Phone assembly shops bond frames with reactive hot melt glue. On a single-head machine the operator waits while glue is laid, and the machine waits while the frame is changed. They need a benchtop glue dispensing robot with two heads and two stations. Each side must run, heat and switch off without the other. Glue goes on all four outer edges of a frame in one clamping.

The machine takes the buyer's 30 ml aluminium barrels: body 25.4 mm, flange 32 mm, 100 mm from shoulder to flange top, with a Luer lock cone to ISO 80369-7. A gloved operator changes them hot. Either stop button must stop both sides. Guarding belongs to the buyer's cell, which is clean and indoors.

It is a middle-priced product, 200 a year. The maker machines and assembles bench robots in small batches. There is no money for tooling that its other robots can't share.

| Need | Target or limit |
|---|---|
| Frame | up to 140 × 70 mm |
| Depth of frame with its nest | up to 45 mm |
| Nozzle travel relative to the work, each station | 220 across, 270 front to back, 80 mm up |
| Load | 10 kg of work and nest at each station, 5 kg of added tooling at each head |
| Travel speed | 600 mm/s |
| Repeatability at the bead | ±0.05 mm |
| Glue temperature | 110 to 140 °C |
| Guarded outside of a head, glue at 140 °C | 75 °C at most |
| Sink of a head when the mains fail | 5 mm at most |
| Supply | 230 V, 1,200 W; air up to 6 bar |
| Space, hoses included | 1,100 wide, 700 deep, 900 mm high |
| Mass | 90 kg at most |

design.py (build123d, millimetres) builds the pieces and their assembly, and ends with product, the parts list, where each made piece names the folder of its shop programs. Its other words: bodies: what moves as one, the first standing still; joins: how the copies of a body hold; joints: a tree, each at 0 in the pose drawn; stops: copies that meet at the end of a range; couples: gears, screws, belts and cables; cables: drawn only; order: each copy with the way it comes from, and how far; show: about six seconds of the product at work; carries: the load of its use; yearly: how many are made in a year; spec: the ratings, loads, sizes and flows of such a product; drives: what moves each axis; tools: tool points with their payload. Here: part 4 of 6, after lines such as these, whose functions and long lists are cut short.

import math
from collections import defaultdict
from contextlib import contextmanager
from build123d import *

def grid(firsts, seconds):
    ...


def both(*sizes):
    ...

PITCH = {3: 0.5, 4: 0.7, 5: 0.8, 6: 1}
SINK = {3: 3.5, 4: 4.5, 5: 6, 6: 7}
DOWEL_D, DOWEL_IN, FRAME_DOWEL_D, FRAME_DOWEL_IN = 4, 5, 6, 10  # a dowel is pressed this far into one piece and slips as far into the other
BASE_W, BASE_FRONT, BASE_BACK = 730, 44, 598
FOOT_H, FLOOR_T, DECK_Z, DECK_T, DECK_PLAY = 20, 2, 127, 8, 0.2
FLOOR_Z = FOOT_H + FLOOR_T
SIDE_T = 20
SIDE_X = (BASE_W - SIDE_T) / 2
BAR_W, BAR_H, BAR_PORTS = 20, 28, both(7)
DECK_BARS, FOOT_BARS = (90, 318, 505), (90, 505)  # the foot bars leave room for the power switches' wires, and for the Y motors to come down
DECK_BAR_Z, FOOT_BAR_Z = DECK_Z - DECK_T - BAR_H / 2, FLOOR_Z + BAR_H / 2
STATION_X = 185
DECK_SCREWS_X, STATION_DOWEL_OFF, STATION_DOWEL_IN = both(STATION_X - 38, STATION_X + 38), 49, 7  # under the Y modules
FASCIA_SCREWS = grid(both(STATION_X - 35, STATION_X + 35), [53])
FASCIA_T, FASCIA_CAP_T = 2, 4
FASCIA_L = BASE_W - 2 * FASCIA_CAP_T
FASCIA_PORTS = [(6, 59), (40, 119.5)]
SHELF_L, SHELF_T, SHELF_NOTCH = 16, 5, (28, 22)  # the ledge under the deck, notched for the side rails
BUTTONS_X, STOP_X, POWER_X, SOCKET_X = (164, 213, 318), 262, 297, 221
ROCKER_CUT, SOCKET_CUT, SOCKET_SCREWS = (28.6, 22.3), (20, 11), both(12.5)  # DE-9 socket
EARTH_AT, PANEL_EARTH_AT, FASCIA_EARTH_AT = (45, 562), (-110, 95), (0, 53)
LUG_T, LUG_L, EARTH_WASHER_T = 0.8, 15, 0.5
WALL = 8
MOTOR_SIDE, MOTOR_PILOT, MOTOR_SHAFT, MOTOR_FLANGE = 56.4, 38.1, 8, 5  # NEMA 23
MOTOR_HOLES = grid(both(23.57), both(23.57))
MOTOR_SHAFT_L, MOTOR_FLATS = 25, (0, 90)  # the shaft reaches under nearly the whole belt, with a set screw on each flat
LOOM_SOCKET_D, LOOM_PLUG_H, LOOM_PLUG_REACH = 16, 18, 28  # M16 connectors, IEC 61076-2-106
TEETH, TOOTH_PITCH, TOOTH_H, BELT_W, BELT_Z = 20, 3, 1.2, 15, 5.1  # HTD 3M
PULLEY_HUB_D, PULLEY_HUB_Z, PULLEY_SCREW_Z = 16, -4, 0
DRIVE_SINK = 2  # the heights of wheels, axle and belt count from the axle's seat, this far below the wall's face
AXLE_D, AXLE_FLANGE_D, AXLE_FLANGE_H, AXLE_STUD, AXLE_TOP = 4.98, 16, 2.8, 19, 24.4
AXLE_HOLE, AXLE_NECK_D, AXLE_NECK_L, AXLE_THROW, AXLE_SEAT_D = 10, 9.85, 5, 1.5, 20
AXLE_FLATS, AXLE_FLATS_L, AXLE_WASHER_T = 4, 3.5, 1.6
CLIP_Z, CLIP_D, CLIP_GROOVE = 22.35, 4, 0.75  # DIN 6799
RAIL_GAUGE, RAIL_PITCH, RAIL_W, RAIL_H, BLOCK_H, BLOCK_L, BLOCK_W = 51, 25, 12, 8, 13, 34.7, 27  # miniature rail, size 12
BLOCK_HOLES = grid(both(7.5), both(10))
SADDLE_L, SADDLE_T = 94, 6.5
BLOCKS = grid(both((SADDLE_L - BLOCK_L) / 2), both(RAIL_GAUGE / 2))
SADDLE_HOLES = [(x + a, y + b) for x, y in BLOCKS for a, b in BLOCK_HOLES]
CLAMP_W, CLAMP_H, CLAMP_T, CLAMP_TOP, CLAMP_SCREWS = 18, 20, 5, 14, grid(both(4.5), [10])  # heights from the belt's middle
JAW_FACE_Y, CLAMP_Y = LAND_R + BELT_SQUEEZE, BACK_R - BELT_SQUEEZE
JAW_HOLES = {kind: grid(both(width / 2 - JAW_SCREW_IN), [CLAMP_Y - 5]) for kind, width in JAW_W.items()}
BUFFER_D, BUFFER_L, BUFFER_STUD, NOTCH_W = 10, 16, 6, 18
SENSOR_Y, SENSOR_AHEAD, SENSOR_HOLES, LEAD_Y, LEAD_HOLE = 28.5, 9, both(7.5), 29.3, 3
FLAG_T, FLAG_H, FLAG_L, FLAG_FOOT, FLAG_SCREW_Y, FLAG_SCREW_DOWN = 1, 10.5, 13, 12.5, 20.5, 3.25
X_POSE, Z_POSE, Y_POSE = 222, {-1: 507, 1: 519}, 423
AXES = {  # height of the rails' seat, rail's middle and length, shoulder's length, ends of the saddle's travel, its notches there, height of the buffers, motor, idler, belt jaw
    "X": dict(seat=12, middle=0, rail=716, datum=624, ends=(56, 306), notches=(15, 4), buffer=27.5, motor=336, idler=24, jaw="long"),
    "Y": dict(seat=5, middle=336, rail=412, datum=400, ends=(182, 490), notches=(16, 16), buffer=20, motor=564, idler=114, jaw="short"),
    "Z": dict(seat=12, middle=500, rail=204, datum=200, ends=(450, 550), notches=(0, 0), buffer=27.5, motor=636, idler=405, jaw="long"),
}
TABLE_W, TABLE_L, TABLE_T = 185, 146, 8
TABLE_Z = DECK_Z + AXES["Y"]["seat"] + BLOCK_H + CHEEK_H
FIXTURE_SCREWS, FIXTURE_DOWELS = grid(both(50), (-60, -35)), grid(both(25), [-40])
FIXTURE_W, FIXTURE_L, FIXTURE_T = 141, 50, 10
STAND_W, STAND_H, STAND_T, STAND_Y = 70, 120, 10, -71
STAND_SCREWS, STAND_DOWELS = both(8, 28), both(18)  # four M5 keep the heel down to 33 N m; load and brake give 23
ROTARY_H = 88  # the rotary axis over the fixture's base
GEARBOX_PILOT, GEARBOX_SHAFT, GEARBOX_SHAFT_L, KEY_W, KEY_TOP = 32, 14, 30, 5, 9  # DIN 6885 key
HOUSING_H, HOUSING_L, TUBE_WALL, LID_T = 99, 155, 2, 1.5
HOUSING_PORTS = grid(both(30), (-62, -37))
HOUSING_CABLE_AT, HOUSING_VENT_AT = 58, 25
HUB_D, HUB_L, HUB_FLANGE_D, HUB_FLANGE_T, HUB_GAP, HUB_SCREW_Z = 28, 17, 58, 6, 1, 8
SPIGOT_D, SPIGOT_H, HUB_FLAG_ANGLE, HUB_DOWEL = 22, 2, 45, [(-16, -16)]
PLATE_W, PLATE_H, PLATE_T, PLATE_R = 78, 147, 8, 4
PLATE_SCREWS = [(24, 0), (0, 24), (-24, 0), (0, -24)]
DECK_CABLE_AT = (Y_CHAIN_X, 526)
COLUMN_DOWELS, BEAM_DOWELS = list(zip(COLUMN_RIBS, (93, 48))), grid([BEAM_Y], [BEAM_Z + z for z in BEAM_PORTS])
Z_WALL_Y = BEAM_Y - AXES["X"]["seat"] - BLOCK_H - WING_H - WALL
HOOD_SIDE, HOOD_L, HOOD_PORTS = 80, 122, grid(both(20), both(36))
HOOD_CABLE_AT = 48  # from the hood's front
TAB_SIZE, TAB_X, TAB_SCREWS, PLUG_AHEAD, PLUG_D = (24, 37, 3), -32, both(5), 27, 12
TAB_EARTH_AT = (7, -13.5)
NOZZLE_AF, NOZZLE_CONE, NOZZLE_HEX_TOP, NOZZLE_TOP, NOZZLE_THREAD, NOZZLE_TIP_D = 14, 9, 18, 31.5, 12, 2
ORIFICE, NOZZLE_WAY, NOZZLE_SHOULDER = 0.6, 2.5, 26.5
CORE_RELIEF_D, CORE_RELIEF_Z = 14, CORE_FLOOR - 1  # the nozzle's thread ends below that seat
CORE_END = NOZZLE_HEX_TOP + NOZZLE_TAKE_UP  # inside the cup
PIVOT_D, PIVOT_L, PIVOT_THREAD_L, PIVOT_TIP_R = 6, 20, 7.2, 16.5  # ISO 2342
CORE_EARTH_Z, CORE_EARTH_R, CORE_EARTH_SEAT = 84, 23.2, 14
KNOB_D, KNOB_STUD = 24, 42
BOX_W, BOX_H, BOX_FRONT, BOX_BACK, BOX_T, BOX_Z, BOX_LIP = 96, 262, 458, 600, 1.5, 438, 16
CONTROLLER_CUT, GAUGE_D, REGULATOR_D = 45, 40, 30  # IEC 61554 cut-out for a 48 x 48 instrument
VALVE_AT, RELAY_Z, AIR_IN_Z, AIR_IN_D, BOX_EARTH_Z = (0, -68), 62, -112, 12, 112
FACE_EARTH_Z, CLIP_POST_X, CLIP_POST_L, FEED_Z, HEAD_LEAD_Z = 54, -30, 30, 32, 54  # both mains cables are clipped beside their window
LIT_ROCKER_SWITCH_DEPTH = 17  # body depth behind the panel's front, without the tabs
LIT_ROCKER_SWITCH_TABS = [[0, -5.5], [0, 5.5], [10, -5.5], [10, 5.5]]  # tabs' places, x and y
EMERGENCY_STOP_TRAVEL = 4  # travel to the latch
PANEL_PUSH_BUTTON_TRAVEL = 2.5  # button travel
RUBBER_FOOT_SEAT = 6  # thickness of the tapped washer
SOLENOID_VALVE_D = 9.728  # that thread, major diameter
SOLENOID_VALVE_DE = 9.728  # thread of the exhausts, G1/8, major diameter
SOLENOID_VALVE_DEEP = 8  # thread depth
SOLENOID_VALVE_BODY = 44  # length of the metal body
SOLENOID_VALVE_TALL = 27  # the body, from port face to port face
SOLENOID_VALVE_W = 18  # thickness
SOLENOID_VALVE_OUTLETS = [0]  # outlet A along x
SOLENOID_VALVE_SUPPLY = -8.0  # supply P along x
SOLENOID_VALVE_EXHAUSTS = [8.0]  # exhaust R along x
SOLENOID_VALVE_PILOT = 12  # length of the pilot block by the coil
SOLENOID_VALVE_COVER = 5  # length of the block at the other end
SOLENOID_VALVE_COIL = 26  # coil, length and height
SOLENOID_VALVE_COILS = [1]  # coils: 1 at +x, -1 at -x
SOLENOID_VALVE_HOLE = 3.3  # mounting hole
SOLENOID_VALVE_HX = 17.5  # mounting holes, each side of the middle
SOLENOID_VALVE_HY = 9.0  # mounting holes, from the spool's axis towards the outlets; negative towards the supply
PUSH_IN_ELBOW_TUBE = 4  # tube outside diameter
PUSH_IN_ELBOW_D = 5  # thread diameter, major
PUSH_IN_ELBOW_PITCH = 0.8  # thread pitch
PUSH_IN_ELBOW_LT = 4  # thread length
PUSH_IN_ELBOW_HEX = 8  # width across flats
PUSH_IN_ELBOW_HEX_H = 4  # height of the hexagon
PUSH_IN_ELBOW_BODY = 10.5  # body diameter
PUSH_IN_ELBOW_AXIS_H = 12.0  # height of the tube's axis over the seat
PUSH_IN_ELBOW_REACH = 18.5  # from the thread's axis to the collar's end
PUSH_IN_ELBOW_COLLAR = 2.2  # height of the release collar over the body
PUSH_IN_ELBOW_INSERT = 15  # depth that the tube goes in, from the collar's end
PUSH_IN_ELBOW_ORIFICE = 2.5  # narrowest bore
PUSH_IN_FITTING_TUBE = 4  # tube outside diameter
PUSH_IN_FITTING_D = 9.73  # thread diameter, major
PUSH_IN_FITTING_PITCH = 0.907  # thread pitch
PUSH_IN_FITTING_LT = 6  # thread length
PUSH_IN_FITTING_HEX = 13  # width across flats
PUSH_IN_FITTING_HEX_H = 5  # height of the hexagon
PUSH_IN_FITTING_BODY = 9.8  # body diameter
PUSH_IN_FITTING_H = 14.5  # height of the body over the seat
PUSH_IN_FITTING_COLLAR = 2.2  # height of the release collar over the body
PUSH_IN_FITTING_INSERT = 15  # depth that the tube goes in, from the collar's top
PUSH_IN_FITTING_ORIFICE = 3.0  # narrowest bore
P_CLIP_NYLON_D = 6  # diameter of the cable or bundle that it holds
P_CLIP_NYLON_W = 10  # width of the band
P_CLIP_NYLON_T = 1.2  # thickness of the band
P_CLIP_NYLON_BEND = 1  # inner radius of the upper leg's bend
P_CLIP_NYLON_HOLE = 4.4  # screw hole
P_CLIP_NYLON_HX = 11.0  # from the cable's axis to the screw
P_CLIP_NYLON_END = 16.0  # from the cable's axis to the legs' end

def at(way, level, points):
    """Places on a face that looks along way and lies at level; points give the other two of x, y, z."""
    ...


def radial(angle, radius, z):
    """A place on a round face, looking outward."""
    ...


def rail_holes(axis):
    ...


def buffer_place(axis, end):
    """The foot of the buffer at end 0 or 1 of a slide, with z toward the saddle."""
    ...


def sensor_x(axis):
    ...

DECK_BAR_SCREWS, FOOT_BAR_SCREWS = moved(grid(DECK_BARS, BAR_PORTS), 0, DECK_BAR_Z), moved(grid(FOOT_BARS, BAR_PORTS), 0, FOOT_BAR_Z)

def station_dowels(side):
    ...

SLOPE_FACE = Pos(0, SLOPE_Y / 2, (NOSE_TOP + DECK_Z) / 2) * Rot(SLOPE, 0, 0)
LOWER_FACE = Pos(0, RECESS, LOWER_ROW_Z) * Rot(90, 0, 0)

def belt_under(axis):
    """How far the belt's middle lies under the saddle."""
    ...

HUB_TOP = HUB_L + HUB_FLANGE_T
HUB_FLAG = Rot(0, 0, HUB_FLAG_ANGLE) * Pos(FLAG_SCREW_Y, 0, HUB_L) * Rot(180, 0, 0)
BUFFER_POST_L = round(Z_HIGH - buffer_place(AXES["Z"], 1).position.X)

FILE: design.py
def make_solenoid_valve_body():
    with BuildPart() as body:
        with Locations((0, 0, SOLENOID_VALVE_W / 2)):
            Box(SOLENOID_VALVE_BODY, SOLENOID_VALVE_TALL, SOLENOID_VALVE_W)
        fillet(body.edges().filter_by(Axis.X), 1)
        with Locations((-SOLENOID_VALVE_HX, SOLENOID_VALVE_HY), (SOLENOID_VALVE_HX, SOLENOID_VALVE_HY)):
            Cylinder(SOLENOID_VALVE_HOLE / 2, 3 * SOLENOID_VALVE_W, mode=Mode.SUBTRACT)
        with Locations(*[Location((x, SOLENOID_VALVE_TALL / 2, SOLENOID_VALVE_W / 2), (90, 0, 0)) for x in SOLENOID_VALVE_OUTLETS], Location((SOLENOID_VALVE_SUPPLY, -SOLENOID_VALVE_TALL / 2, SOLENOID_VALVE_W / 2), (90, 0, 0))):
            Cylinder(SOLENOID_VALVE_D / 2, 2 * SOLENOID_VALVE_DEEP, mode=Mode.SUBTRACT)
        with Locations(*[Location((x, -SOLENOID_VALVE_TALL / 2, SOLENOID_VALVE_W / 2), (90, 0, 0)) for x in SOLENOID_VALVE_EXHAUSTS]):
            Cylinder(SOLENOID_VALVE_DE / 2, 2 * SOLENOID_VALVE_DEEP, mode=Mode.SUBTRACT)
    return body.part


def make_solenoid_valve_ends():
    with BuildPart() as ends:
        for side, long in ((1, SOLENOID_VALVE_PILOT), (-1, SOLENOID_VALVE_COVER)):
            with Locations((side * (SOLENOID_VALVE_BODY + long) / 2, 0, SOLENOID_VALVE_W / 2)):
                Box(long, SOLENOID_VALVE_TALL - 1, SOLENOID_VALVE_W - 0.6)
        fillet(ends.edges().filter_by(Axis.X), 1)
        for side in SOLENOID_VALVE_COILS:  # the button that switches the valve by hand
            with Locations(Location((side * (SOLENOID_VALVE_BODY + SOLENOID_VALVE_PILOT) / 2, SOLENOID_VALVE_TALL / 2 - 0.5, SOLENOID_VALVE_W / 2), (90, 0, 0))):
                Cylinder(3.2, 4, mode=Mode.SUBTRACT)
                Cylinder(2.5, 4)
    return ends.part


def make_solenoid_valve_coil():
    with BuildPart() as coil:
        for side in SOLENOID_VALVE_COILS:
            x, top = side * (SOLENOID_VALVE_BODY / 2 + SOLENOID_VALVE_PILOT), SOLENOID_VALVE_TALL / 2 - 1
            with Locations((x + side * (SOLENOID_VALVE_COIL / 2 + 0.1), top - SOLENOID_VALVE_COIL / 2, SOLENOID_VALVE_W / 2)):
                Box(SOLENOID_VALVE_COIL - 0.2, SOLENOID_VALVE_COIL, SOLENOID_VALVE_W - 0.4)
            with Locations((x + side * (SOLENOID_VALVE_COIL / 2 + 0.5), top + 13, SOLENOID_VALVE_W / 2)):
                Box(SOLENOID_VALVE_COIL - 1, 26, SOLENOID_VALVE_W - 2)  # the plug
            with Locations(Location((x + side * (SOLENOID_VALVE_COIL + 2), top + 15, SOLENOID_VALVE_W / 2), (0, 90, 0))):
                Cylinder(0.36 * SOLENOID_VALVE_W, 12)  # its cable gland
                Cylinder(3.5, 13, mode=Mode.SUBTRACT)
            with Locations(Location((x + side * (SOLENOID_VALVE_COIL + 1.5), top - SOLENOID_VALVE_COIL / 2, SOLENOID_VALVE_W / 2), (0, 90, 0))):
                Cylinder(0.34 * SOLENOID_VALVE_W, 5)  # the nut that holds the coil
            with Locations((x + side * SOLENOID_VALVE_COIL / 2, top + 26, SOLENOID_VALVE_W / 2)):
                with Locations(Rotation(90, 0, 0)):
                    Cylinder(2.5, 3, mode=Mode.SUBTRACT)  # the plug's screw, sunk
        chamfer(coil.edges().filter_by(Axis.Y), 0.8)
    return coil.part


def make_push_in_elbow_stud():
    with BuildPart() as stud:
        with BuildSketch():
            RegularPolygon(PUSH_IN_ELBOW_HEX / 2, 6, major_radius=False)
        extrude(amount=PUSH_IN_ELBOW_HEX_H)
        Cylinder(PUSH_IN_ELBOW_D / 2, PUSH_IN_ELBOW_LT, align=(Align.CENTER, Align.CENTER, Align.MAX))
        chamfer(stud.faces().sort_by(Axis.Z)[0].edges(), PUSH_IN_ELBOW_PITCH * 0.6)
        Cylinder(PUSH_IN_ELBOW_ORIFICE / 2 + 1, PUSH_IN_ELBOW_HEX_H + 4, align=(Align.CENTER, Align.CENTER, Align.MIN))  # the body swivels on this
        Cylinder(PUSH_IN_ELBOW_ORIFICE / 2, 80, mode=Mode.SUBTRACT)
    return stud.part


def make_push_in_elbow_body():
    up, out = (Align.CENTER, Align.CENTER, Align.MIN), (0, 90, 0)
    with BuildPart() as body:
        with Locations((0, 0, PUSH_IN_ELBOW_HEX_H + 0.1)):
            Cylinder(PUSH_IN_ELBOW_BODY / 2, PUSH_IN_ELBOW_AXIS_H - PUSH_IN_ELBOW_HEX_H - 0.1, align=up)
        with Locations(Location((0, 0, PUSH_IN_ELBOW_AXIS_H), out)):
            Cylinder(PUSH_IN_ELBOW_BODY / 2, PUSH_IN_ELBOW_REACH - PUSH_IN_ELBOW_COLLAR, align=up)
            Sphere(PUSH_IN_ELBOW_BODY / 2)
        chamfer(body.faces().sort_by(Axis.X)[-1].edges(), 0.6)
        with Locations((0, 0, PUSH_IN_ELBOW_HEX_H)):
            Cylinder(PUSH_IN_ELBOW_ORIFICE / 2 + 1.05, 4.1, align=up, mode=Mode.SUBTRACT)
            Cylinder(PUSH_IN_ELBOW_ORIFICE / 2, PUSH_IN_ELBOW_AXIS_H - PUSH_IN_ELBOW_HEX_H, align=up, mode=Mode.SUBTRACT)
        with Locations(Location((0, 0, PUSH_IN_ELBOW_AXIS_H), out)):
            Cylinder(PUSH_IN_ELBOW_ORIFICE / 2, PUSH_IN_ELBOW_REACH, align=up, mode=Mode.SUBTRACT)
        with Locations(Location((PUSH_IN_ELBOW_REACH - PUSH_IN_ELBOW_INSERT, 0, PUSH_IN_ELBOW_AXIS_H), out)):
            Cylinder(PUSH_IN_ELBOW_TUBE / 2 + 0.1, PUSH_IN_ELBOW_INSERT, align=up, mode=Mode.SUBTRACT)  # the tube stops here
        with Locations(Location((PUSH_IN_ELBOW_REACH - PUSH_IN_ELBOW_COLLAR - 6, 0, PUSH_IN_ELBOW_AXIS_H), out)):
            Cylinder(PUSH_IN_ELBOW_TUBE / 2 + 1, 6, align=up, mode=Mode.SUBTRACT)  # room for the collar's sleeve
    return body.part


def make_push_in_elbow_collar():
    up, out, x = (Align.CENTER, Align.CENTER, Align.MIN), (0, 90, 0), PUSH_IN_ELBOW_REACH - PUSH_IN_ELBOW_COLLAR
    with BuildPart() as collar:
        with Locations(Location((x - 4.5, 0, PUSH_IN_ELBOW_AXIS_H), out)):
            Cylinder(PUSH_IN_ELBOW_TUBE / 2 + 0.95, 4.5 + PUSH_IN_ELBOW_COLLAR, align=up)
        with Locations(Location((x + 1.1, 0, PUSH_IN_ELBOW_AXIS_H), out)):
            Cylinder(PUSH_IN_ELBOW_TUBE / 2 + 2, PUSH_IN_ELBOW_COLLAR - 1.1, align=up)
        chamfer(collar.faces().sort_by(Axis.X)[-1].edges(), 0.3)
        with Locations(Location((x, 0, PUSH_IN_ELBOW_AXIS_H), out)):
            Cylinder(PUSH_IN_ELBOW_TUBE / 2 + 0.1, 20, mode=Mode.SUBTRACT)
    return collar.part


def make_push_in_fitting_body():
    up, down = (Align.CENTER, Align.CENTER, Align.MIN), (Align.CENTER, Align.CENTER, Align.MAX)
    with BuildPart() as body:
        Cylinder(PUSH_IN_FITTING_BODY / 2, PUSH_IN_FITTING_H, align=up)
        chamfer(body.faces().sort_by(Axis.Z)[-1].edges(), 0.6)
        with BuildSketch():
            RegularPolygon(PUSH_IN_FITTING_HEX / 2, 6, major_radius=False)
        extrude(amount=PUSH_IN_FITTING_HEX_H)
        Cylinder(PUSH_IN_FITTING_D / 2, PUSH_IN_FITTING_LT, align=down)
        chamfer(body.faces().sort_by(Axis.Z)[0].edges(), PUSH_IN_FITTING_PITCH * 0.6)
        Cylinder(PUSH_IN_FITTING_ORIFICE / 2, 2 * PUSH_IN_FITTING_H + 2 * PUSH_IN_FITTING_LT, mode=Mode.SUBTRACT)
        with Locations((0, 0, PUSH_IN_FITTING_H)):
            Cylinder(PUSH_IN_FITTING_TUBE / 2 + 0.1, PUSH_IN_FITTING_INSERT - PUSH_IN_FITTING_COLLAR, align=down, mode=Mode.SUBTRACT)  # the tube stops here
            Cylinder(PUSH_IN_FITTING_TUBE / 2 + 1, 6, align=down, mode=Mode.SUBTRACT)  # room for the collar's sleeve
    return body.part


def make_push_in_fitting_collar():
    up = (Align.CENTER, Align.CENTER, Align.MIN)
    with BuildPart() as collar:
        with Locations((0, 0, PUSH_IN_FITTING_H - 4.5)):
            Cylinder(PUSH_IN_FITTING_TUBE / 2 + 0.95, 4.5 + PUSH_IN_FITTING_COLLAR, align=up)
        with Locations((0, 0, PUSH_IN_FITTING_H + 1.1)):
            Cylinder(PUSH_IN_FITTING_TUBE / 2 + 2, PUSH_IN_FITTING_COLLAR - 1.1, align=up)
        chamfer(collar.faces().sort_by(Axis.Z)[-1].edges(), 0.3)
        with Locations((0, 0, PUSH_IN_FITTING_H)):
            Cylinder(PUSH_IN_FITTING_TUBE / 2 + 0.1, 20, mode=Mode.SUBTRACT)
    return collar.part


def make_p_clip_nylon_band():
    r, b = P_CLIP_NYLON_D / 2 + P_CLIP_NYLON_T / 2, P_CLIP_NYLON_BEND + P_CLIP_NYLON_T / 2  # to the middle of the band: the loop, the upper leg's bend
    zl, zu = r + P_CLIP_NYLON_T / 2, 1.5 * P_CLIP_NYLON_T + 0.2
    fall = math.asin((zl - zu - b) / (r + b))
    xb = (r + b) * math.cos(fall)
    deg = math.degrees(fall)
    with BuildPart() as band:
        with BuildLine(Plane.XZ) as path:
            Line((P_CLIP_NYLON_END, P_CLIP_NYLON_T / 2), (0, P_CLIP_NYLON_T / 2))
            CenterArc((0, zl), r, -90, -270 - deg)
            CenterArc((xb, zu + b), b, 180 - deg, 90 + deg)
            Line((xb, zu), (P_CLIP_NYLON_END, zu))
        with BuildSketch(Plane(origin=(P_CLIP_NYLON_END, 0, P_CLIP_NYLON_T / 2), x_dir=(0, 1, 0), z_dir=(-1, 0, 0))):
            Rectangle(P_CLIP_NYLON_W, P_CLIP_NYLON_T)
        sweep(path=path.line)
        with Locations((P_CLIP_NYLON_HX, 0)):
            Cylinder(P_CLIP_NYLON_HOLE / 2, 10, mode=Mode.SUBTRACT)
        fillet(band.edges().filter_by(Axis.Z).group_by(Axis.X)[-1], 0.4 * P_CLIP_NYLON_W)  # the legs' rounded ends
    return band.part


# ---------------------------------------------------------------- list of pieces

PIECES = {}
ANODISED, GOLD, PALE = "#d9dadc satin aluminium", "#d9a04e satin aluminium", "#e8e9eb paint"
PROFILE, PLATE, SHEET = "aluminium 6063-T6", "aluminium 6061-T6", "steel DC01"


def made(material, finish, *names, **more):
    for name in names:
        PIECES[name] = {"folder": name.lower().replace(" ", "_"), "material": material, "finish": finish, **more}


def bought(name, sold_as, material, finish, grams, *threads):
    PIECES[name] = {"bought": sold_as, "material": material, "finish": finish, "grams": grams, **({"threads": list(threads)} if threads else {})}


def thread(male, d, start, end, pitch=None):
    return {"male": male, "d": d, "pitch": pitch or PITCH[d], "from": list(start), "to": list(end)}


made(PROFILE, ANODISED, "Side rail left", "Side rail right", "Y base", "Y cover", "Y saddle", "Rotary housing", "Column left", "Column right", "Beam", "X saddle", "Z base", "Z saddle", "Hood")
made(PROFILE, PALE, "Fascia")
made(PROFILE, GOLD, "Head mount")
made(PLATE, "aluminium", "Deck bar", "Foot bar", "Belt jaw long", "Belt jaw short", "Belt clamp", "X stop", "Y stop")
made(PLATE, "#a4a6aa satin aluminium", "Deck", "Station plate left", "Station plate right", "Fascia cap")
made(PLATE, ANODISED, "Y end plate", "Table", "Fixture base", "Stand", "Hub", "Fixture plate", "Column cap", "Front cover", "Z end plate", "Z cover", "Z plate left", "Z plate right")
made("aluminium 5052-H32", ANODISED, "Rotary lid", "Hood lid", "Rear cover")
made(PLATE, GOLD, "Heater core", "Jacket", "Jacket cup", "Yoke", "Air cap")
made("galvanised steel DX51D", "zinc steel", "Floor")
made(SHEET, PALE, "Rear panel", "Box body left", "Box body right")
made(SHEET, "#b9a765 zinc steel", "Chain bracket", "Chain hanger")
made("stainless steel 304", "brushed stainless steel", "Box face left", "Box face right", "Home flag", "Plug tab")
made("alloy steel 42CrMo4", "blackened steel", "Idler axle", threads=[thread(True, 6, (0, 0, -AXLE_STUD), (0, 0, -AXLE_NECK_L - 2))])
made("phenolic laminate", "#8a6a3c plastic", "Head spacer", "Insulating ring")  # the glass-cloth grade, for 180 C
made("brass C360", "brass", "Nozzle", threads=[thread(True, NOZZLE_THREAD, (0, 0, NOZZLE_SHOULDER), (0, 0, NOZZLE_HEX_TOP + 2), 1)])
made("FR4", "green", "Motion board")
PIECES["Heater core"]["threads"] = [thread(False, NOZZLE_THREAD, (0, 0, CORE_END), (0, 0, CORE_RELIEF_Z), 1)]

GUIDE = "miniature profile rail 12 cut to length, with ball blocks, 2.84 kN each"
STEPPER = "closed-loop stepper motor NEMA 23, 24 V 3 A, 1.2 N m, 1000-line encoder"
BRAKED = "closed-loop stepper motor NEMA 23, 24 V 4 A, 1.9 N m, 1000-line encoder, 24 V power-off brake 2 N m"
GEARED = STEPPER + ", 24 V power-off brake 2 N m, low-play planetary gearbox 10:1"
IDLER = "toothed idler HTD 3M, 20 teeth, 15 mm belt, on two shielded ball bearings"
for letter, axis in AXES.items():
    bought(f"{letter} rail", GUIDE, "bearing steel", "ground steel", round(0.65 * axis["rail"]))
    length = 2 * (axis["motor"] - axis["idler"]) + TEETH * TOOTH_PITCH
    bought(f"{letter} belt", f"timing belt HTD 3M, 15 wide, endless, {length} long, steel cords", "rubber", "black rubber", round(0.036 * length))
    PIECES[f"{letter} belt"]["flexible"] = True
bought("Ball block", GUIDE, "bearing steel", "ground steel", 34, *[thread(False, 3, (x, y, BLOCK_H), (x, y, BLOCK_H - 3.5)) for x, y in BLOCK_HOLES])
bought("Motor", STEPPER, "laminated steel", "black paint", 780)
bought("Motor shaft", STEPPER, "stainless steel 303", "ground steel", 16)
bought("Brake motor", BRAKED, "laminated steel", "black paint", 1450)
bought("Brake motor shaft", BRAKED, "stainless steel 303", "ground steel", 16)
bought("Geared motor", GEARED, "laminated steel", "black paint", 2000, *[thread(False, 4, (x, y, 0), (x, y, -10)) for x, y in MOTOR_HOLES])
bought("Geared motor shaft", GEARED, "alloy steel 42CrMo4", "ground steel", 68)
bought("Pulley", "timing pulley HTD 3M, 20 teeth, 15 mm belt, bore 8", "aluminium 6061", "aluminium", 13,
       *[thread(False, 4, *(radial(angle, d / 2, PULLEY_SCREW_Z).position for d in (PULLEY_HUB_D, MOTOR_SHAFT))) for angle in MOTOR_FLATS])
bought("Idler", IDLER, "aluminium 6061", "aluminium", 10)
bought("Idler races", IDLER, "bearing steel", "ground steel", 6)
bought("Axle washer", "large or penny washer ISO7093 M6, 18 x 1.6, zinc steel", "mild steel", "zinc steel", 2.79)
BUFFER = "polyurethane bumper 10 x 16, 90 Shore A, with M4 x 6 stud"
bought("Buffer", BUFFER, "TPU", "black rubber", 1.4)
bought("Buffer stud", BUFFER, "mild steel", "zinc steel", 1.2, thread(True, 4, (0, 0, 0), (0, 0, -BUFFER_STUD)))
bought("Buffer post", f"hexagon spacer M4 x {BUFFER_POST_L}, 8 across flats, male and female, steel", "mild steel", "zinc steel", 24,
       thread(True, 4, (0, 0, 0), (0, 0, -8)), thread(False, 4, (0, 0, BUFFER_POST_L), (0, 0, BUFFER_POST_L - 10)))
bought("Motor plug", "keyed friction-lock plug for motor and encoder, 10 ways, 4 A, angled", "PA6", "white plastic", 3)
LOOM_SOCKET = "circular panel socket M16, 19 pins, keyed, with nut"
bought("Loom socket", LOOM_SOCKET, "brass", "nickel", 12, *[thread(True, LOOM_SOCKET_D, (0, 0, a), (0, 0, b), 0.75) for a, b in ((0, -7), (2, 9))])
bought("Loom socket nut", LOOM_SOCKET, "brass", "nickel", 3, thread(False, LOOM_SOCKET_D, (0, 0, 0), (0, 0, 3), 0.75))
bought("Loom plug", "angled circular plug M16, 19 contacts of 3 A, keyed", "zinc", "black paint", 28, thread(False, LOOM_SOCKET_D, (0, 0, 3), (0, 0, 9), 0.75))
bought("Tab receptacle", "fully insulated push-on receptacle 6.3 x 0.8, 1.5 mm2", "PA6", "blue plastic", 1)
bought("Terminal cover", "clip-on finger guard for the terminals of a 48 x 48 panel instrument", "PC", "clear", 3)
bought("Grommet", "rubber grommet for a 16 mm hole, 16 x 12, 2 mm panel", "rubber", "black rubber", 1.44)
bought("Deck grommet", "rubber grommet for a 16 mm hole, 16 x 12, 8 mm panel", "rubber", "black rubber", 1.8)
bought("Edge strip", "self-adhesive rubber edge strip for 1.5 mm sheet, cut to length", "rubber EPDM", "black rubber", 0.8)
bought("Lead bush", "barbed silicone cable bush for an 8.5 mm hole, 3 mm wall", "silicone", "black rubber", 0.2)
bought("Lead tie", "cable tie 2.5 wide, for 200 C", "PEEK", "beige plastic", 0.1)
bought("Home switch", "slotted optical switch 24 V, with lead", "PBT-GF30", "black plastic", 4)
bought("X chain", "cable chain 16 x 24 inside, 25 pitch, R 33, 15 links with end links", "PA6-GF30", "black plastic", 105)
bought("Y chain", "cable chain 16 x 24 inside, 25 pitch, R 33, 22 links with end links", "PA6-GF30", "black plastic", 155)
bought("Barrel", "30 ml aluminium barrel of PUR hot melt, with Luer lock and piston", "aluminium", "aluminium", 58)
bought("Barrel piston", "30 ml aluminium barrel of PUR hot melt, with Luer lock and piston", "PPS-GF40", "white plastic", 2)
bought("Cartridge heater", "heating cartridge 230 V 100 W, 6.5 x 40, earthed sheath", "stainless steel 304", "stainless steel", 8)
bought("Temperature sensor", "Pt100 temperature sensor 6 x 30", "stainless steel 304", "stainless steel", 5)
bought("Thermal fuse", "thermal fuse 192 C 250 V 10 A in a 6 x 30 sleeve", "stainless steel 304", "stainless steel", 4)
bought("Yoke pivot", "slotted headless screw with shank ISO 2342 M6 x 20, 45H", "alloy steel 42CrMo4", "blackened steel", 4, thread(True, PIVOT_D, (0, 0, 0), (0, 0, PIVOT_THREAD_L)))
bought("Clamp knob", "star knob 24 with an M5 x 42 stud", "bakelite", "black plastic", 7)
bought("Clamp stud", "star knob 24 with an M5 x 42 stud", "stainless steel 303", "stainless steel", 8, thread(True, 5, (0, 0, 0), (0, 0, KNOB_STUD)))
bought("Head socket", "aviation socket 12 mm, 5 pins, 250 V 5 A, keyed, with nut", "brass", "nickel", 9, thread(True, PLUG_D, (0, 0, 0), (0, 0, 12), 1))
bought("Head socket nut", "aviation socket 12 mm, 5 pins, 250 V 5 A, keyed, with nut", "brass", "nickel", 2, thread(False, PLUG_D, (0, 0, 0), (0, 0, 3), 1))
bought("Head plug", "aviation plug 12 mm, 5 contacts, 250 V 5 A, keyed", "brass", "nickel", 16, thread(False, PLUG_D, (0, 0, 6.5), (0, 0, 12.2), 1))
GAUGE = "flush panel pressure gauge 40, 0 to 10 bar, with ring nut and push-in fitting"
bought("Gauge", GAUGE, "stainless steel 304", "chrome", 70, thread(True, GAUGE_D, (0, 0, 0), (0, 0, -24), 1))
bought("Gauge dial", GAUGE, "aluminium", "white paint", 2)
bought("Gauge pointer", GAUGE, "aluminium", "black paint", 0.2)
bought("Gauge lens", GAUGE, "PC", "clear", 2)
bought("Controller clip", "ratchet clip for a 48 x 48 panel instrument", "ABS", "grey plastic", 4)
bought("Gauge nut", GAUGE, "PA6", "black plastic", 4, thread(False, GAUGE_D, (0, 0, 0), (0, 0, 5), 1))
REGULATOR = "panel air regulator 0.5 to 6 bar with 40 um strainer, ring nut and push-in fittings"
bought("Regulator", REGULATOR, "aluminium A380", "black plastic", 180, thread(True, REGULATOR_D, (0, 0, -BOX_T), (0, 0, 9), 1.5))
bought("Regulator nut", REGULATOR, "acetal (POM)", "black plastic", 4, thread(False, REGULATOR_D, (0, 0, 0), (0, 0, 7), 1.5))
bought("Air inlet", "push-in bulkhead union for 4 mm tube, with nut", "brass", "nickel", 18, thread(True, AIR_IN_D, (0, 0, 0), (0, 0, -14), 1))
bought("Air inlet nut", "push-in bulkhead union for 4 mm tube, with nut", "brass", "nickel", 2, thread(False, AIR_IN_D, (0, 0, 0), (0, 0, 3), 1))
bought("Silencer", "sintered bronze silencer G1/8", "sintered bronze", "brass", 9, thread(True, SOLENOID_VALVE_D, (0, 0, 0), (0, 0, -6), 0.907))
bought("Pendant socket", "D-sub socket DE-9, panel mounting", "mild steel S235", "nickel", 6, *[thread(False, 3, (x, 0, -FASCIA_T), (x, 0, -FASCIA_T - 4)) for x in SOCKET_SCREWS])
bought("Pendant socket insert", "D-sub socket DE-9, panel mounting", "PBT-GF30", "#4f9bc9 plastic", 1)
bought("Jack screw", "D-sub jack screw M3", "brass", "nickel", 0.8, thread(True, 3, (0, 0, 0), (0, 0, -5.5)))
bought("Stepper driver", "closed-loop stepper driver 20 to 50 V, 6 A peak, step and direction, plug-in terminals", "aluminium", "black paint", 280)
bought("Stop relay", "safety relay 24 V, one instant contact and two delayed by 0.5 s, 16 A, flange mounting", "PA6", "yellow plastic", 190)

bought("Mains filter", "mains filter 250 V 10 A", "mild steel S235", "nickel", 150)
bought("Terminal strip", "covered terminal strip, 8 ways, 300 V 15 A", "PA6", "black plastic", 45)
bought("Box terminals", "covered terminal strip, 6 ways, 300 V 10 A", "PA6", "black plastic", 22)
bought("Earth lug", "ring terminal M4, 1.5 mm2", "copper", "tin", 1)
bought("Head earth lug", "bare ring terminal M3, 0.75 mm2", "copper", "nickel", 1)
bought("Earth washer", "toothed lock washer DIN 6797 M4", "spring steel", "zinc steel", 0.1)
bought("Head earth washer", "toothed lock washer DIN 6797 M3, stainless", "stainless spring steel 301", "stainless steel", 0.1)
for name, size in (("Axle nut", "ISO7040 M6"), ("Chain nut", "ISO10511 M3"), ("Nut M3", "ISO4032 M3"), ("Nut M4", "ISO4032 M4"), ("Clinch nut", "CLINCH M3"), ("Axle clip", "DIN6799 4"),
                   ("Fixture dowel", "ISO2338 4x16"), ("Mount dowel", "ISO2338 4x16"), ("Dowel", "ISO2338 4x10"), ("Frame dowel", "ISO2338 6x20"),
                   ("Standoff", "STANDOFF M3x10"), ("Clip post", f"STANDOFF M4x{CLIP_POST_L}")):
    PIECES[name] = {"bought": size}
PIECES["Cap seal"] = {"bought": "ORING 19x2", "material": "rubber FKM"}
CONTROLLER = "panel temperature controller 48 x 48 with two displays, 12 V output for SSR"
bought("Temperature controller", CONTROLLER, "abs", "black plastic", 109)
bought("Temperature controller face", CONTROLLER, "pc", "#85837f plastic", 1)
bought("Temperature controller terminals", CONTROLLER, "zinc steel", "zinc steel", 6.6)
PIECES["Rocker switch"] = {"bought": "lit rocker switch 31 x 25, cut-out 28.5 x 22, 2-pole, 16 A, 230 V", "material": "pa66", "finish": "black plastic", "grams": 11.2}
PIECES["Rocker switch rocker"] = {"bought": "lit rocker switch 31 x 25, cut-out 28.5 x 22, 2-pole, 16 A, 230 V", "material": "pc", "finish": "red plastic", "grams": 3.8}
PIECES["Stop button"] = {"bought": "emergency stop button 16 mm, 30 mm head, twist release, 2 NC", "material": "pa6", "finish": "yellow plastic", "grams": 5, "threads": [{"male": True, "d": 16, "pitch": 1, "from": [0.0, 0.0, -9.5], "to": [0.0, 0.0, -0.5]}]}
PIECES["Stop button head"] = {"bought": "emergency stop button 16 mm, 30 mm head, twist release, 2 NC", "material": "pa6", "finish": "red plastic", "grams": 6}
PIECES["Stop button nut"] = {"bought": "emergency stop button 16 mm, 30 mm head, twist release, 2 NC", "material": "pa6", "finish": "grey plastic", "grams": 1.5, "threads": [{"male": False, "d": 16, "pitch": 1, "from": [0.0, 0.0, -5.9], "to": [0.0, 0.0, -2.0]}]}
PIECES["Stop button contacts"] = {"bought": "emergency stop button 16 mm, 30 mm head, twist release, 2 NC", "material": "pa6", "finish": "grey plastic", "grams": 5}
PIECES["Push button"] = {"bought": "panel push button 19 mm, momentary, flush, 5 A", "material": "stainless steel 304", "finish": "stainless steel", "grams": 21.6, "threads": [{"male": True, "d": 19, "pitch": 1, "from": [0.0, 0.0, 0.0], "to": [0.0, 0.0, -16.0]}]}
PIECES["Push button button"] = {"bought": "panel push button 19 mm, momentary, flush, 5 A", "material": "stainless steel 304", "finish": "stainless steel", "grams": 3.6}
PIECES["Push button nut"] = {"bought": "panel push button 19 mm, momentary, flush, 5 A", "material": "nickel brass", "finish": "nickel", "grams": 4.2, "threads": [{"male": False, "d": 19, "pitch": 1, "from": [0.0, 0.0, -2.0], "to": [0.0, 0.0, -5.0]}]}
PIECES["Foot"] = {"bought": "rubber foot 38 x 20, female thread M6, 36 kg", "material": "rubber", "finish": "black rubber", "grams": 21.72}
PIECES["Foot washer"] = {"bought": "rubber foot 38 x 20, female thread M6, 36 kg", "material": "zinc steel", "finish": "zinc steel", "grams": 6.5, "threads": [thread(False, 6, (0, 0, 0), (0, 0, -RUBBER_FOOT_SEAT))]}
PIECES["Power supply"] = {"bought": "enclosed power supply 24 V 350 W, 14.6 A, 215 x 115 x 30", "material": "aluminium", "finish": "aluminium", "grams": 760, "threads": [{"male": False, "d": 4, "pitch": 0.7, "from": [-75.0, -25.0, 0.0], "to": [-75.0, -25.0, 4.0]}, {"male": False, "d": 4, "pitch": 0.7, "from": [-75.0, 25.0, 0.0], "to": [-75.0, 25.0, 4.0]}, {"male": False, "d": 4, "pitch": 0.7, "from": [75.0, -25.0, 0.0], "to": [75.0, -25.0, 4.0]}, {"male": False, "d": 4, "pitch": 0.7, "from": [75.0, 25.0, 0.0], "to": [75.0, 25.0, 4.0]}]}
PIECES["Power supply terminal cover"] = {"bought": "enclosed power supply 24 V 350 W, 14.6 A, 215 x 115 x 30", "material": "pc", "finish": "clear", "grams": 2.6}
PIECES["Heater relay base"] = {"bought": "solid state relay 10 A, 24 to 380 V AC, control 3 to 32 V DC", "material": "aluminium", "finish": "aluminium", "grams": 20.5}
PIECES["Heater relay"] = {"bought": "solid state relay 10 A, 24 to 380 V AC, control 3 to 32 V DC", "material": "white plastic, potted", "finish": "white plastic", "grams": 75}
PIECES["Heater relay terminals"] = {"bought": "solid state relay 10 A, 24 to 380 V AC, control 3 to 32 V DC", "material": "brass, nickel plated", "finish": "nickel", "grams": 7.6}
PIECES["Heater relay lamp"] = {"bought": "solid state relay 10 A, 24 to 380 V AC, control 3 to 32 V DC", "material": "clear red plastic", "finish": "red plastic", "grams": 0.01}
PIECES["Mains inlet"] = {"bought": "IEC appliance inlet C14, 10 A, with fuse, snap-in, 1.5 mm panel", "material": "pa6", "finish": "black plastic", "grams": 17}
PIECES["Fan"] = {"bought": "axial fan 60 x 60 x 25, 24 V, 38 m3/h", "material": "pbt, glass-filled", "finish": "black plastic", "grams": 37.7}
PIECES["Fan rotor"] = {"bought": "axial fan 60 x 60 x 25, 24 V, 38 m3/h", "material": "pbt, glass-filled, on a steel ring magnet", "finish": "dark grey plastic", "grams": 26.0}
PIECES["Fan leads"] = {"bought": "axial fan 60 x 60 x 25, 24 V, 38 m3/h", "material": "copper wire in pvc", "finish": "red and black plastic", "grams": 0.17}
PIECES["Air valve"] = {"bought": "pneumatic solenoid valve 3/2, G1/8, 24 V DC, closed at rest", "material": "aluminium", "finish": "aluminium", "grams": 43, "threads": [{"male": False, "d": 9.728, "pitch": 0.907, "from": [0.0, 13.5, 9.0], "to": [0.0, 5.5, 9.0]}, {"male": False, "d": 9.728, "pitch": 0.907, "from": [-8.0, -13.5, 9.0], "to": [-8.0, -5.5, 9.0]}, {"male": False, "d": 9.728, "pitch": 0.907, "from": [8.0, -13.5, 9.0], "to": [8.0, -5.5, 9.0]}]}
PIECES["Air valve ends"] = {"bought": "pneumatic solenoid valve 3/2, G1/8, 24 V DC, closed at rest", "material": "pa6", "finish": "black plastic", "grams": 8}
PIECES["Air valve coil"] = {"bought": "pneumatic solenoid valve 3/2, G1/8, 24 V DC, closed at rest", "material": "pa6 over copper", "finish": "black plastic", "grams": 55}
PIECES["Cap elbow stud"] = {"bought": "push-in elbow M5, 4 mm tube, swivelling, 10 bar, FKM seals, for 150 C", "material": "brass", "finish": "nickel", "grams": 2.5, "threads": [{"male": True, "d": 5, "pitch": 0.8, "from": [0.0, 0.0, 0.0], "to": [0.0, 0.0, -4.0]}]}
PIECES["Cap elbow"] = {"bought": "push-in elbow M5, 4 mm tube, swivelling, 10 bar, FKM seals, for 150 C", "material": "PPSU", "finish": "black plastic", "grams": 2.6}
PIECES["Cap elbow collar"] = {"bought": "push-in elbow M5, 4 mm tube, swivelling, 10 bar, FKM seals, for 150 C", "material": "PPSU", "finish": "blue plastic", "grams": 0.14}
PIECES["Valve fitting"] = {"bought": "push-in pneumatic fitting G1/8, 4 mm tube, straight, 10 bar", "material": "brass", "finish": "nickel", "grams": 12.9, "threads": [{"male": True, "d": 9.73, "pitch": 0.907, "from": [0.0, 0.0, 0.0], "to": [0.0, 0.0, -6.0]}]}
PIECES["Valve fitting collar"] = {"bought": "push-in pneumatic fitting G1/8, 4 mm tube, straight, 10 bar", "material": "pom", "finish": "black plastic", "grams": 0.14}
PIECES["Cable clip"] = {"bought": "nylon P-clip 6 mm, 10 wide, M4, black", "material": "pa6", "finish": "black plastic", "grams": 0.65, "flexible": True}

# ---------------------------------------------------------------- places and order of assembly
# Set screws, and all screws on a carriage, go in with threadlocker (a grade for 200 C on the heads); the joins don't list it

PLACES, BODIES, STEPS = defaultdict(list), defaultdict(list, frame=[]), [[]]
JOINTS, JOINS, COUPLES, DRIVES, STOPS, TOOLS, HOT = [], [], [], [], [], [], {}
SIDES = {-1: "left", 1: "right"}
UP, DOWN, FRONT, REAR = (0, 0, 1), (0, 0, -1), (0, -1, 0), (0, 1, 0)
SCREW_NAMES = {"ISO4762": "Cap screw", "ISO7380": "Button screw", "ISO10642": "Countersunk screw", "ISO4026": "Set screw"}
CAP, BUTTON, FLAT, GRUB = SCREW_NAMES


def point(place, x=0, y=0, z=0):
    return [round(v, 4) for v in (place * Pos(x, y, z)).position]


def way(place, x=0, y=0, z=1):
    return [round(b - a, 4) for a, b in zip(point(place), point(place, x, y, z))]


def frame(origin, x_dir, z_dir):
    return Plane(origin, x_dir=x_dir, z_dir=z_dir).location


def put(name, place, body="frame"):
    PLACES[name].append(place)
    BODIES[body].append(f"{name}-{len(PLACES[name])}")
    return BODIES[body][-1]


def step(copies, source=UP, travel=40):
    STEPS[-1].append({"put": copies, "from": list(source), "travel": travel})
    return copies


def fit(name, places, source=UP, travel=40, body="frame"):
    """Places copies of one piece, as one step of the order."""
    return step([put(name, p, body) for p in (places if isinstance(places, list) else [places])], source, travel)


def unit(names, place, travel=40, body="frame"):
    """The parts of one bought unit, which comes in along its z."""
    return step([put(name, place, body) for name in names], way(place), travel)


def screws(standard, m, length, place, holes, sink=0, body="frame"):
    name = f"{SCREW_NAMES[standard]} M{m}x{length}"
    PIECES[name] = {"bought": f"{standard} M{m}x{length}", "finish": "zinc steel"}
    places = [place * hole * Pos(0, 0, -sink) for hole in holes]
    return fit(name, places, way(places[0]), length + sink + 5, body)


def clinch(name, places, sheet, travel=15, source=-1):
    """Self-clinching fasteners, pressed into a sheet from its far face or, with source 1, from its near face."""
    JOINS.extend([copy, sheet, "press"] for copy in fit(name, places, way(places[0], z=source), travel))


def studs(m, length, places, sheet):
    PIECES[f"Stud M{m}x{length}"] = {"bought": f"STUD M{m}x{length}"}
    clinch(f"Stud M{m}x{length}", places, sheet, length + 5)


def dowels(places, piece, body="frame", kind="Dowel", depth=DOWEL_IN):
    """Pressed that deep into the face of piece at places."""
    JOINS.extend([pin, piece, "press"] for pin in fit(kind, [place * Pos(0, 0, -depth) for place in places], way(places[0]), depth + 5, body))


def nuts(m, places, height):
    """On the studs at places, that far above their flush heads."""
    fit(f"Nut M{m}", [place * Pos(0, 0, height) for place in places], way(places[0]), 25)


def earth(place, sheet=None, t=0):
    """A lug on a toothed washer, on a spot that is masked from the coat, with a stud of its own in sheet or a screw of its own in a thick piece."""
    stud, top = [place * Pos(0, 0, -t)], EARTH_WASHER_T + LUG_T
    if sheet:
        studs(4, 10, stud, sheet)
    fit("Earth washer", place, way(place), 15)
    fit("Earth lug", place * Pos(0, 0, EARTH_WASHER_T), way(place), 15)
    if sheet:
        nuts(4, stud, t + top)
    else:
        screws(BUTTON, 4, 6, place, at("+Z", top, [(0, 0)]))


FLOOR_EARTH = frame((*EARTH_AT, FLOOR_Z), (-1, 0, 0), UP)
FRAME_EARTH = frame((0, DECK_BARS[1], DECK_BAR_Z - BAR_H / 2), REAR, DOWN)
FASCIA_EARTH = frame((*FASCIA_EARTH_AT, DECK_Z - DECK_T - SHELF_T), (1, 0, 0), DOWN)
PANEL_EARTH = frame((PANEL_EARTH_AT[0], BASE_BACK, PANEL_EARTH_AT[1]), DOWN, FRONT)
CORE_EARTH = radial(270, CORE_EARTH_R, CORE_EARTH_Z) * Rot(0, 0, 180)
TAB_EARTH = frame((*TAB_EARTH_AT, 0), (-1, 0, 0), DOWN)


def head_earth(place, body):
    """An M3 lug on a toothed washer; gives the place of the screw's head or the nut that holds it."""
    fit("Head earth washer", place, way(place), 15, body)
    fit("Head earth lug", place * Pos(0, 0, EARTH_WASHER_T), way(place), 15, body)
    return place * Pos(0, 0, EARTH_WASHER_T + LUG_T)


@contextmanager
def aside(name, source, travel):
    STEPS.append([])
    yield
    steps = STEPS.pop()
    STEPS[-1] += [{"group": name, "steps": steps}, {"put": ["@" + name], "from": list(source), "travel": travel}]


def hinge(name, on, moves, place, **more):
    JOINTS.append({"name": name, "type": "hinge", "on": on, "moves": moves, "at": point(place), "axis": way(place), **more})


class Slide:
    """One belt-driven slide: its frame has x toward the motor and z up from the wall."""

    def __init__(self, letter, side, place, on, pose):
        self.letter, self.axis, self.place, self.on, self.pose = letter, AXES[letter], place, on, pose
        self.name = f"{letter} {SIDES[side]}"
        self.body = self.name + " carriage"
        self.seat = place * Pos(0, 0, self.axis["seat"])
        self.top = self.seat * Pos(pose, 0, BLOCK_H)

    def rails(self):
        fit(f"{self.letter} rail", [self.seat * Pos(self.axis["middle"], y) for y in both(RAIL_GAUGE / 2)], way(self.place), 20, self.on)
        screws(CAP, 3, 8, self.seat, at("+Z", RAIL_H, grid(rail_holes(self.axis), both(RAIL_GAUGE / 2))), 4.5, self.on)

    def blocks(self, both_ends=False):
        """Run on from the motor's end, or each pair from its own."""
        for pair, out in ((BLOCKS[:2], -1 if both_ends else 1), (BLOCKS[2:], 1)):
            travel = out * (self.axis["middle"] - self.pose) + self.axis["rail"] / 2 + SADDLE_L * (not both_ends)
            fit("Ball block", [self.seat * Pos(self.pose + x, y) for x, y in pair], way(self.place, out, 0, 0), travel, self.body)

    def switch(self, wall):
        home_switch(self.seat * Pos(sensor_x(self.axis), SENSOR_Y), LEAD_Y - SENSOR_Y, self.axis["seat"] + WALL, wall, self.on)

    def buffer(self, end):
        pad, _ = unit(["Buffer", "Buffer stud"], self.place * buffer_place(self.axis, end), BUFFER_STUD + 4, self.on)
        STOPS.append({"joint": self.name, "at": self.axis["ends"][end] - self.pose, "between": [self.rider, pad]})

    def idler_on_axle(self, seat, wheel):
        fit("Idler axle", seat, way(seat), 30, self.on)
        self.idler = step([put("Idler", seat, wheel), put("Idler races", seat, self.on)], way(seat), 30)[0]
        fit("Axle clip", seat * Pos(0, 0, CLIP_Z), way(seat, -1, 0, 0), 10, self.on)

    def drive(self, kind="Motor", socket_angle=0):
        motor, idler, out = self.place * Pos(self.axis["motor"], 0), self.place * Pos(self.axis["idler"], 0), way(self.place)
        back, rotor, wheel, sunk = way(self.place, z=-1), self.name + " rotor", self.name + " idler", Pos(0, 0, -DRIVE_SINK)
        self.flange = motor * Pos(0, 0, -WALL) * Rot(0, 0, socket_angle)
        with aside(self.name + " motor", back, 160):
            self.motor = step([put(kind, self.flange, self.on), put(kind + " shaft", motor * Pos(0, 0, -WALL), rotor)])
            self.pulley, = fit("Pulley", motor * sunk, out, 30, rotor)
            for angle in MOTOR_FLATS:
                screws(GRUB, 4, 4, motor * sunk, [radial(angle, MOTOR_SHAFT / 2 + 3.5, PULLEY_SCREW_Z)], body=rotor)
        screws(CAP, 4, 12, motor, at("-Z", -WALL - MOTOR_FLANGE, MOTOR_HOLES), body=self.on)
        clamp = self.top * Pos(0, 0, -belt_under(self.axis))
        with aside(self.name + " belt", out, 50):  # clamped on the bench and hooked over the pulley; then the idler goes in with the belt on it, its eccentric slack
            self.idler_on_axle(idler * sunk, wheel)
            self.belt, = fit(f"{self.letter} belt", idler * sunk, out, body=self.on)
            self.jaw, = fit("Belt jaw " + self.axis["jaw"], clamp, out, 20, self.body)
            fit("Belt clamp", clamp, way(self.place, 0, 1, 0), 20, self.body)
            screws(CAP, 3, 12, clamp, at("+Y", CLAMP_Y + CLAMP_T, CLAMP_SCREWS), body=self.body)
        fit("Axle washer", idler * Pos(0, 0, -WALL - AXLE_WASHER_T), back, 110, self.on)
        fit("Axle nut", idler * Pos(0, 0, -WALL - AXLE_WASHER_T) * Rot(180, 0, 0), back, 110, self.on)
        hinge(rotor, self.on, rotor, motor)
        hinge(wheel, self.on, wheel, idler)

    def plug(self):
        JOINS.append([*fit("Motor plug", self.flange, way(self.flange, 1, 0, 0), 35, self.on), self.motor[0], "press"])

    def saddle(self, pins):
        """pins: the places of its two dowels."""
        out = way(self.place)
        with aside(self.name + " saddle", out, 60):
            self.rider, = fit(f"{self.letter} saddle", self.top, out, body=self.body)
            dowels([self.top * pin for pin in pins], self.rider, self.body)
            home_flag(self.top * frame((SADDLE_L / 2, FLAG_SCREW_Y, SADDLE_T - FLAG_SCREW_DOWN), (0, 1, 0), (1, 0, 0)), self.body)
        screws(CAP, 3, 6, self.top, at("+Z", SADDLE_T, SADDLE_HOLES), SINK[3], self.body)
        screws(FLAT, 3, 12, self.top, at("+Z", SADDLE_T, JAW_HOLES[self.axis["jaw"]]), body=self.body)
        self.joint = {"name": self.name, "type": "slide", "on": self.on, "moves": self.body, "at": point(self.top), "axis": way(self.place, 1, 0, 0), "range": [end - self.pose for end in self.axis["ends"]]}
        JOINTS.append(self.joint)
        COUPLES.append({"follows": self.name + " rotor", "drive": self.name, "ratio": -360 / (TEETH * TOOTH_PITCH), "between": [self.pulley, self.jaw], "belt": self.belt})
        COUPLES.append({"follows": self.name + " idler", "drive": self.name + " rotor", "between": [self.idler, self.pulley], "belt": self.belt})
        # At a pitch radius of 9.55, 1.2 N m gives 125 N and 1.9 N m gives 195 N; half of it is left at 600 rpm, which is 600 mm/s. Z carries 69 N, and its brake holds 209 N.
        # The ramps are 4 m/s2, 58 N with a loaded table; the slack run of an X or Y belt stays taut to 80 N at the worst place, and that of a lifting Z belt to the peak.
        forces = {"rated": 100, "peak": 195, "brake": True} if self.letter == "Z" else {"rated": 60, "peak": 125}
        DRIVES.append({"joint": self.name, "by": self.motor, "speed": 600, **forces})


def home_switch(place, lead_y, depth, wall, body):
    """A sleeve lines the hole that takes its lead through the wall."""
    sleeve = f"Lead sleeve {depth}"
    bought(sleeve, f"silicone sleeve 3 x 2.4, cut to {depth}", "silicone", "black rubber", 0.1)
    JOINS.append([*fit(sleeve, place * Pos(0, lead_y, -depth), way(place), depth + 5, body), wall, "press"])
    fit("Home switch", place, way(place), 20, body)
    screws(CAP, 3, 6, place, at("+Z", 2, grid([0], SENSOR_HOLES)), body=body)


def home_flag(place, body):
    fit("Home flag", place, way(place), 15, body)
    screws(BUTTON, 3, 6, place, at("+Z", FLAG_T, [(0, 0)]), body=body)


def grommet(place, wall, body="frame", kind="Grommet"):
    JOINS.append([*fit(kind, place, way(place), 15, body), wall, "snap"])


def loom_socket(place, body):
    fit("Loom socket", place, way(place), 15, body)
    fit("Loom socket nut", place * Pos(0, 0, -TUBE_WALL - 3), way(place, z=-1), 15, body)


def rocker(place, panel):
    switch, _ = unit(["Rocker switch", "Rocker switch rocker"], place)
    JOINS.append([switch, panel, "snap"])
    return switch


def power_switch(side):
    return LOWER_FACE * Pos(side * POWER_X, 0) * Rot(0, 0, 180)


def receptacles(side):
    return [power_switch(side) * Pos(x, y, -LIT_ROCKER_SWITCH_DEPTH - 1) for x, y in LIT_ROCKER_SWITCH_TABS]


def push_button(fixed, moving, place, stroke):
    name = f"{fixed.lower()} {len(PLACES[fixed]) + 1}"
    step([put(fixed, place), put(moving, place, name)], way(place), 45)
    JOINTS.append({"name": name, "type": "slide", "on": "frame", "moves": name, "at": point(place), "axis": way(place, z=-1), "range": [0, stroke]})


def lay_base():
    deck, plates = Pos(0, 0, DECK_Z), {}
    for side in SIDES:
        rail, outer = Pos(side * SIDE_X, 0, 0) * Rot(0, 0, 90), ("-Y" if side > 0 else "+Y", -side * SIDE_T / 2)
        profile, = fit(f"Side rail {SIDES[side]}", rail, (side, 0, 0))
        dowels([rail * p for p in at(*outer, COLUMN_DOWELS)], profile, kind="Frame dowel", depth=FRAME_DOWEL_IN)
        if side < 0:
            bars = fit("Deck bar", [Pos(0, y, DECK_BAR_Z) for y in DECK_BARS], (1, 0, 0))
            fit("Foot bar", [Pos(0, y, FOOT_BAR_Z) for y in FOOT_BARS], (1, 0, 0))
        screws(CAP, 5, 25, rail, at(*outer, DECK_BAR_SCREWS + FOOT_BAR_SCREWS), SINK[5])
    earth(FRAME_EARTH)
    for side in SIDES:
        for bar, spot in zip(bars[::2], station_dowels(side)):
            dowels([deck * Pos(*spot, -DECK_T)], bar, kind="Frame dowel", depth=STATION_DOWEL_IN)
        plates[side], = fit(f"Station plate {SIDES[side]}", deck)
        grommet(deck * Pos(side * DECK_CABLE_AT[0], DECK_CABLE_AT[1]), plates[side], kind="Deck grommet")
    screws(FLAT, 5, 16, deck, at("+Z", 0, grid(DECK_SCREWS_X, DECK_BARS)))
    with aside("fascia", FRONT, 60):
        fascia, = fit("Fascia", Location())
        earth(FASCIA_EARTH)
        for x in both(*BUTTONS_X):
            push_button("Push button", "Push button button", SLOPE_FACE * Pos(x, 0), PANEL_PUSH_BUTTON_TRAVEL)
        fit("Push button nut", [SLOPE_FACE * Pos(x, 0) for x in both(*BUTTONS_X)], way(SLOPE_FACE, z=-1), 38)
        for side in SIDES:
            stop, socket = SLOPE_FACE * Pos(side * STOP_X, 0), LOWER_FACE * Pos(side * SOCKET_X, 0)
            push_button("Stop button", "Stop button head", stop, EMERGENCY_STOP_TRAVEL)
            fit("Stop button nut", stop, way(stop, z=-1), 15)
            fit("Stop button contacts", stop, way(stop, z=-1), 15)
            switch = rocker(power_switch(side), fascia)
            JOINS.extend([copy, switch, "press"] for copy in fit("Tab receptacle", receptacles(side), REAR, 15))
            step([put("Pendant socket", socket), put("Pendant socket insert", socket)], REAR)
            fit("Jack screw", [socket * Pos(x, 0) for x in SOCKET_SCREWS], FRONT, 15)
            cap = Pos(side * (FASCIA_L + FASCIA_CAP_T) / 2, 0, 0)
            fit("Fascia cap", cap, (side, 0, 0))
            screws(BUTTON, 3, 10, cap, at("+X" if side > 0 else "-X", side * FASCIA_CAP_T / 2, FASCIA_PORTS))
    screws(FLAT, 4, 12, deck, at("+Z", 0, FASCIA_SCREWS))
    return plates


def rotary_socket(side):
    """Under the housing, with x the way that its cable leaves."""
    return frame((side * STATION_X, Y_POSE + STAND_Y + STAND_T + HOUSING_CABLE_AT, TABLE_Z + TABLE_T + FIXTURE_T + STAND_H - HOUSING_H), (side, 0, 0), DOWN)


def hood_socket(side):
    return frame((side * (X_POSE + HOOD_SIDE / 2), Z_WALL_Y + WALL + HOOD_CABLE_AT, AXES["Z"]["motor"]), REAR, (side, 0, 0))


def lay_rotary(side, table, carriage):
    name = f"R {SIDES[side]}"
    base, body = table * Pos(0, 0, TABLE_T), name + " plate"
    stand = base * Pos(0, STAND_Y, FIXTURE_T + ROTARY_H) * Rot(90, 0, 0)
    back, hub = stand * Pos(0, 0, -STAND_T), stand * Pos(0, 0, HUB_GAP)
    plate = hub * Pos(0, 0, HUB_TOP)
    with aside(name + " fixture", UP, 30):
        foot, = fit("Fixture base", base, body=carriage)
        dowels([base * Pos(x, STAND_Y + STAND_T / 2, FIXTURE_T) for x in STAND_DOWELS], foot, carriage)
        upright, = fit("Stand", stand, body=carriage)
        screws(CAP, 5, 16, base, at("-Z", 0, grid(STAND_SCREWS, [STAND_Y + STAND_T / 2])), SINK[5], carriage)
        motor = step([put("Geared motor", back, carriage), put("Geared motor shaft", back, body)], REAR)
        screws(CAP, 4, 12, stand, at("+Z", 0, MOTOR_HOLES), SINK[4], carriage)
        with aside(name + " housing", REAR, HOUSING_L + 10):
            fit("Rotary housing", back, body=carriage)
            loom_socket(rotary_socket(side), carriage)
        screws(CAP, 3, 12, stand, at("+Z", 0, HOUSING_PORTS), 4, carriage)
        fit("Rotary lid", back * Pos(0, 0, -HOUSING_L), REAR, body=carriage)
        screws(BUTTON, 3, 6, back, at("-Z", -HOUSING_L - LID_T, HOUSING_PORTS), body=carriage)
        home_switch(stand * Pos(0, -SENSOR_Y), SENSOR_Y - LEAD_Y, STAND_T, upright, carriage)
        with aside(name + " hub", FRONT, 40):
            flange, = fit("Hub", hub, body=body)
            dowels([hub * Pos(*p, HUB_TOP) for p in HUB_DOWEL], flange, body)
            home_flag(hub * HUB_FLAG, body)
        screws(GRUB, 4, 5, hub, [radial(0, KEY_TOP + 5, HUB_SCREW_Z)], body=body)
        fixture, = fit("Fixture plate", plate, FRONT, body=body)
        screws(CAP, 4, 10, plate, at("+Z", PLATE_T, PLATE_SCREWS), 4, body)
        fit("Loom plug", rotary_socket(side), DOWN, 7, carriage)
    screws(CAP, 4, 16, base, at("+Z", FIXTURE_T, FIXTURE_SCREWS), body=carriage)
    hinge(name, carriage, body, stand, range=[-180, 180])
    # Through the 10:1 gearbox, at 90 %, 1.2 N m gives 10.8; half of it is left at the motor's 600 rpm, which is 360 degrees a second.
    DRIVES.append({"joint": name, "by": motor, "rated": 5, "peak": 10, "speed": 360, "brake": True})
    TOOLS.append({"on": fixture, "at": point(plate, z=PLATE_T), "payload_kg": 10})  # the table's rating, taken on the rotary axis
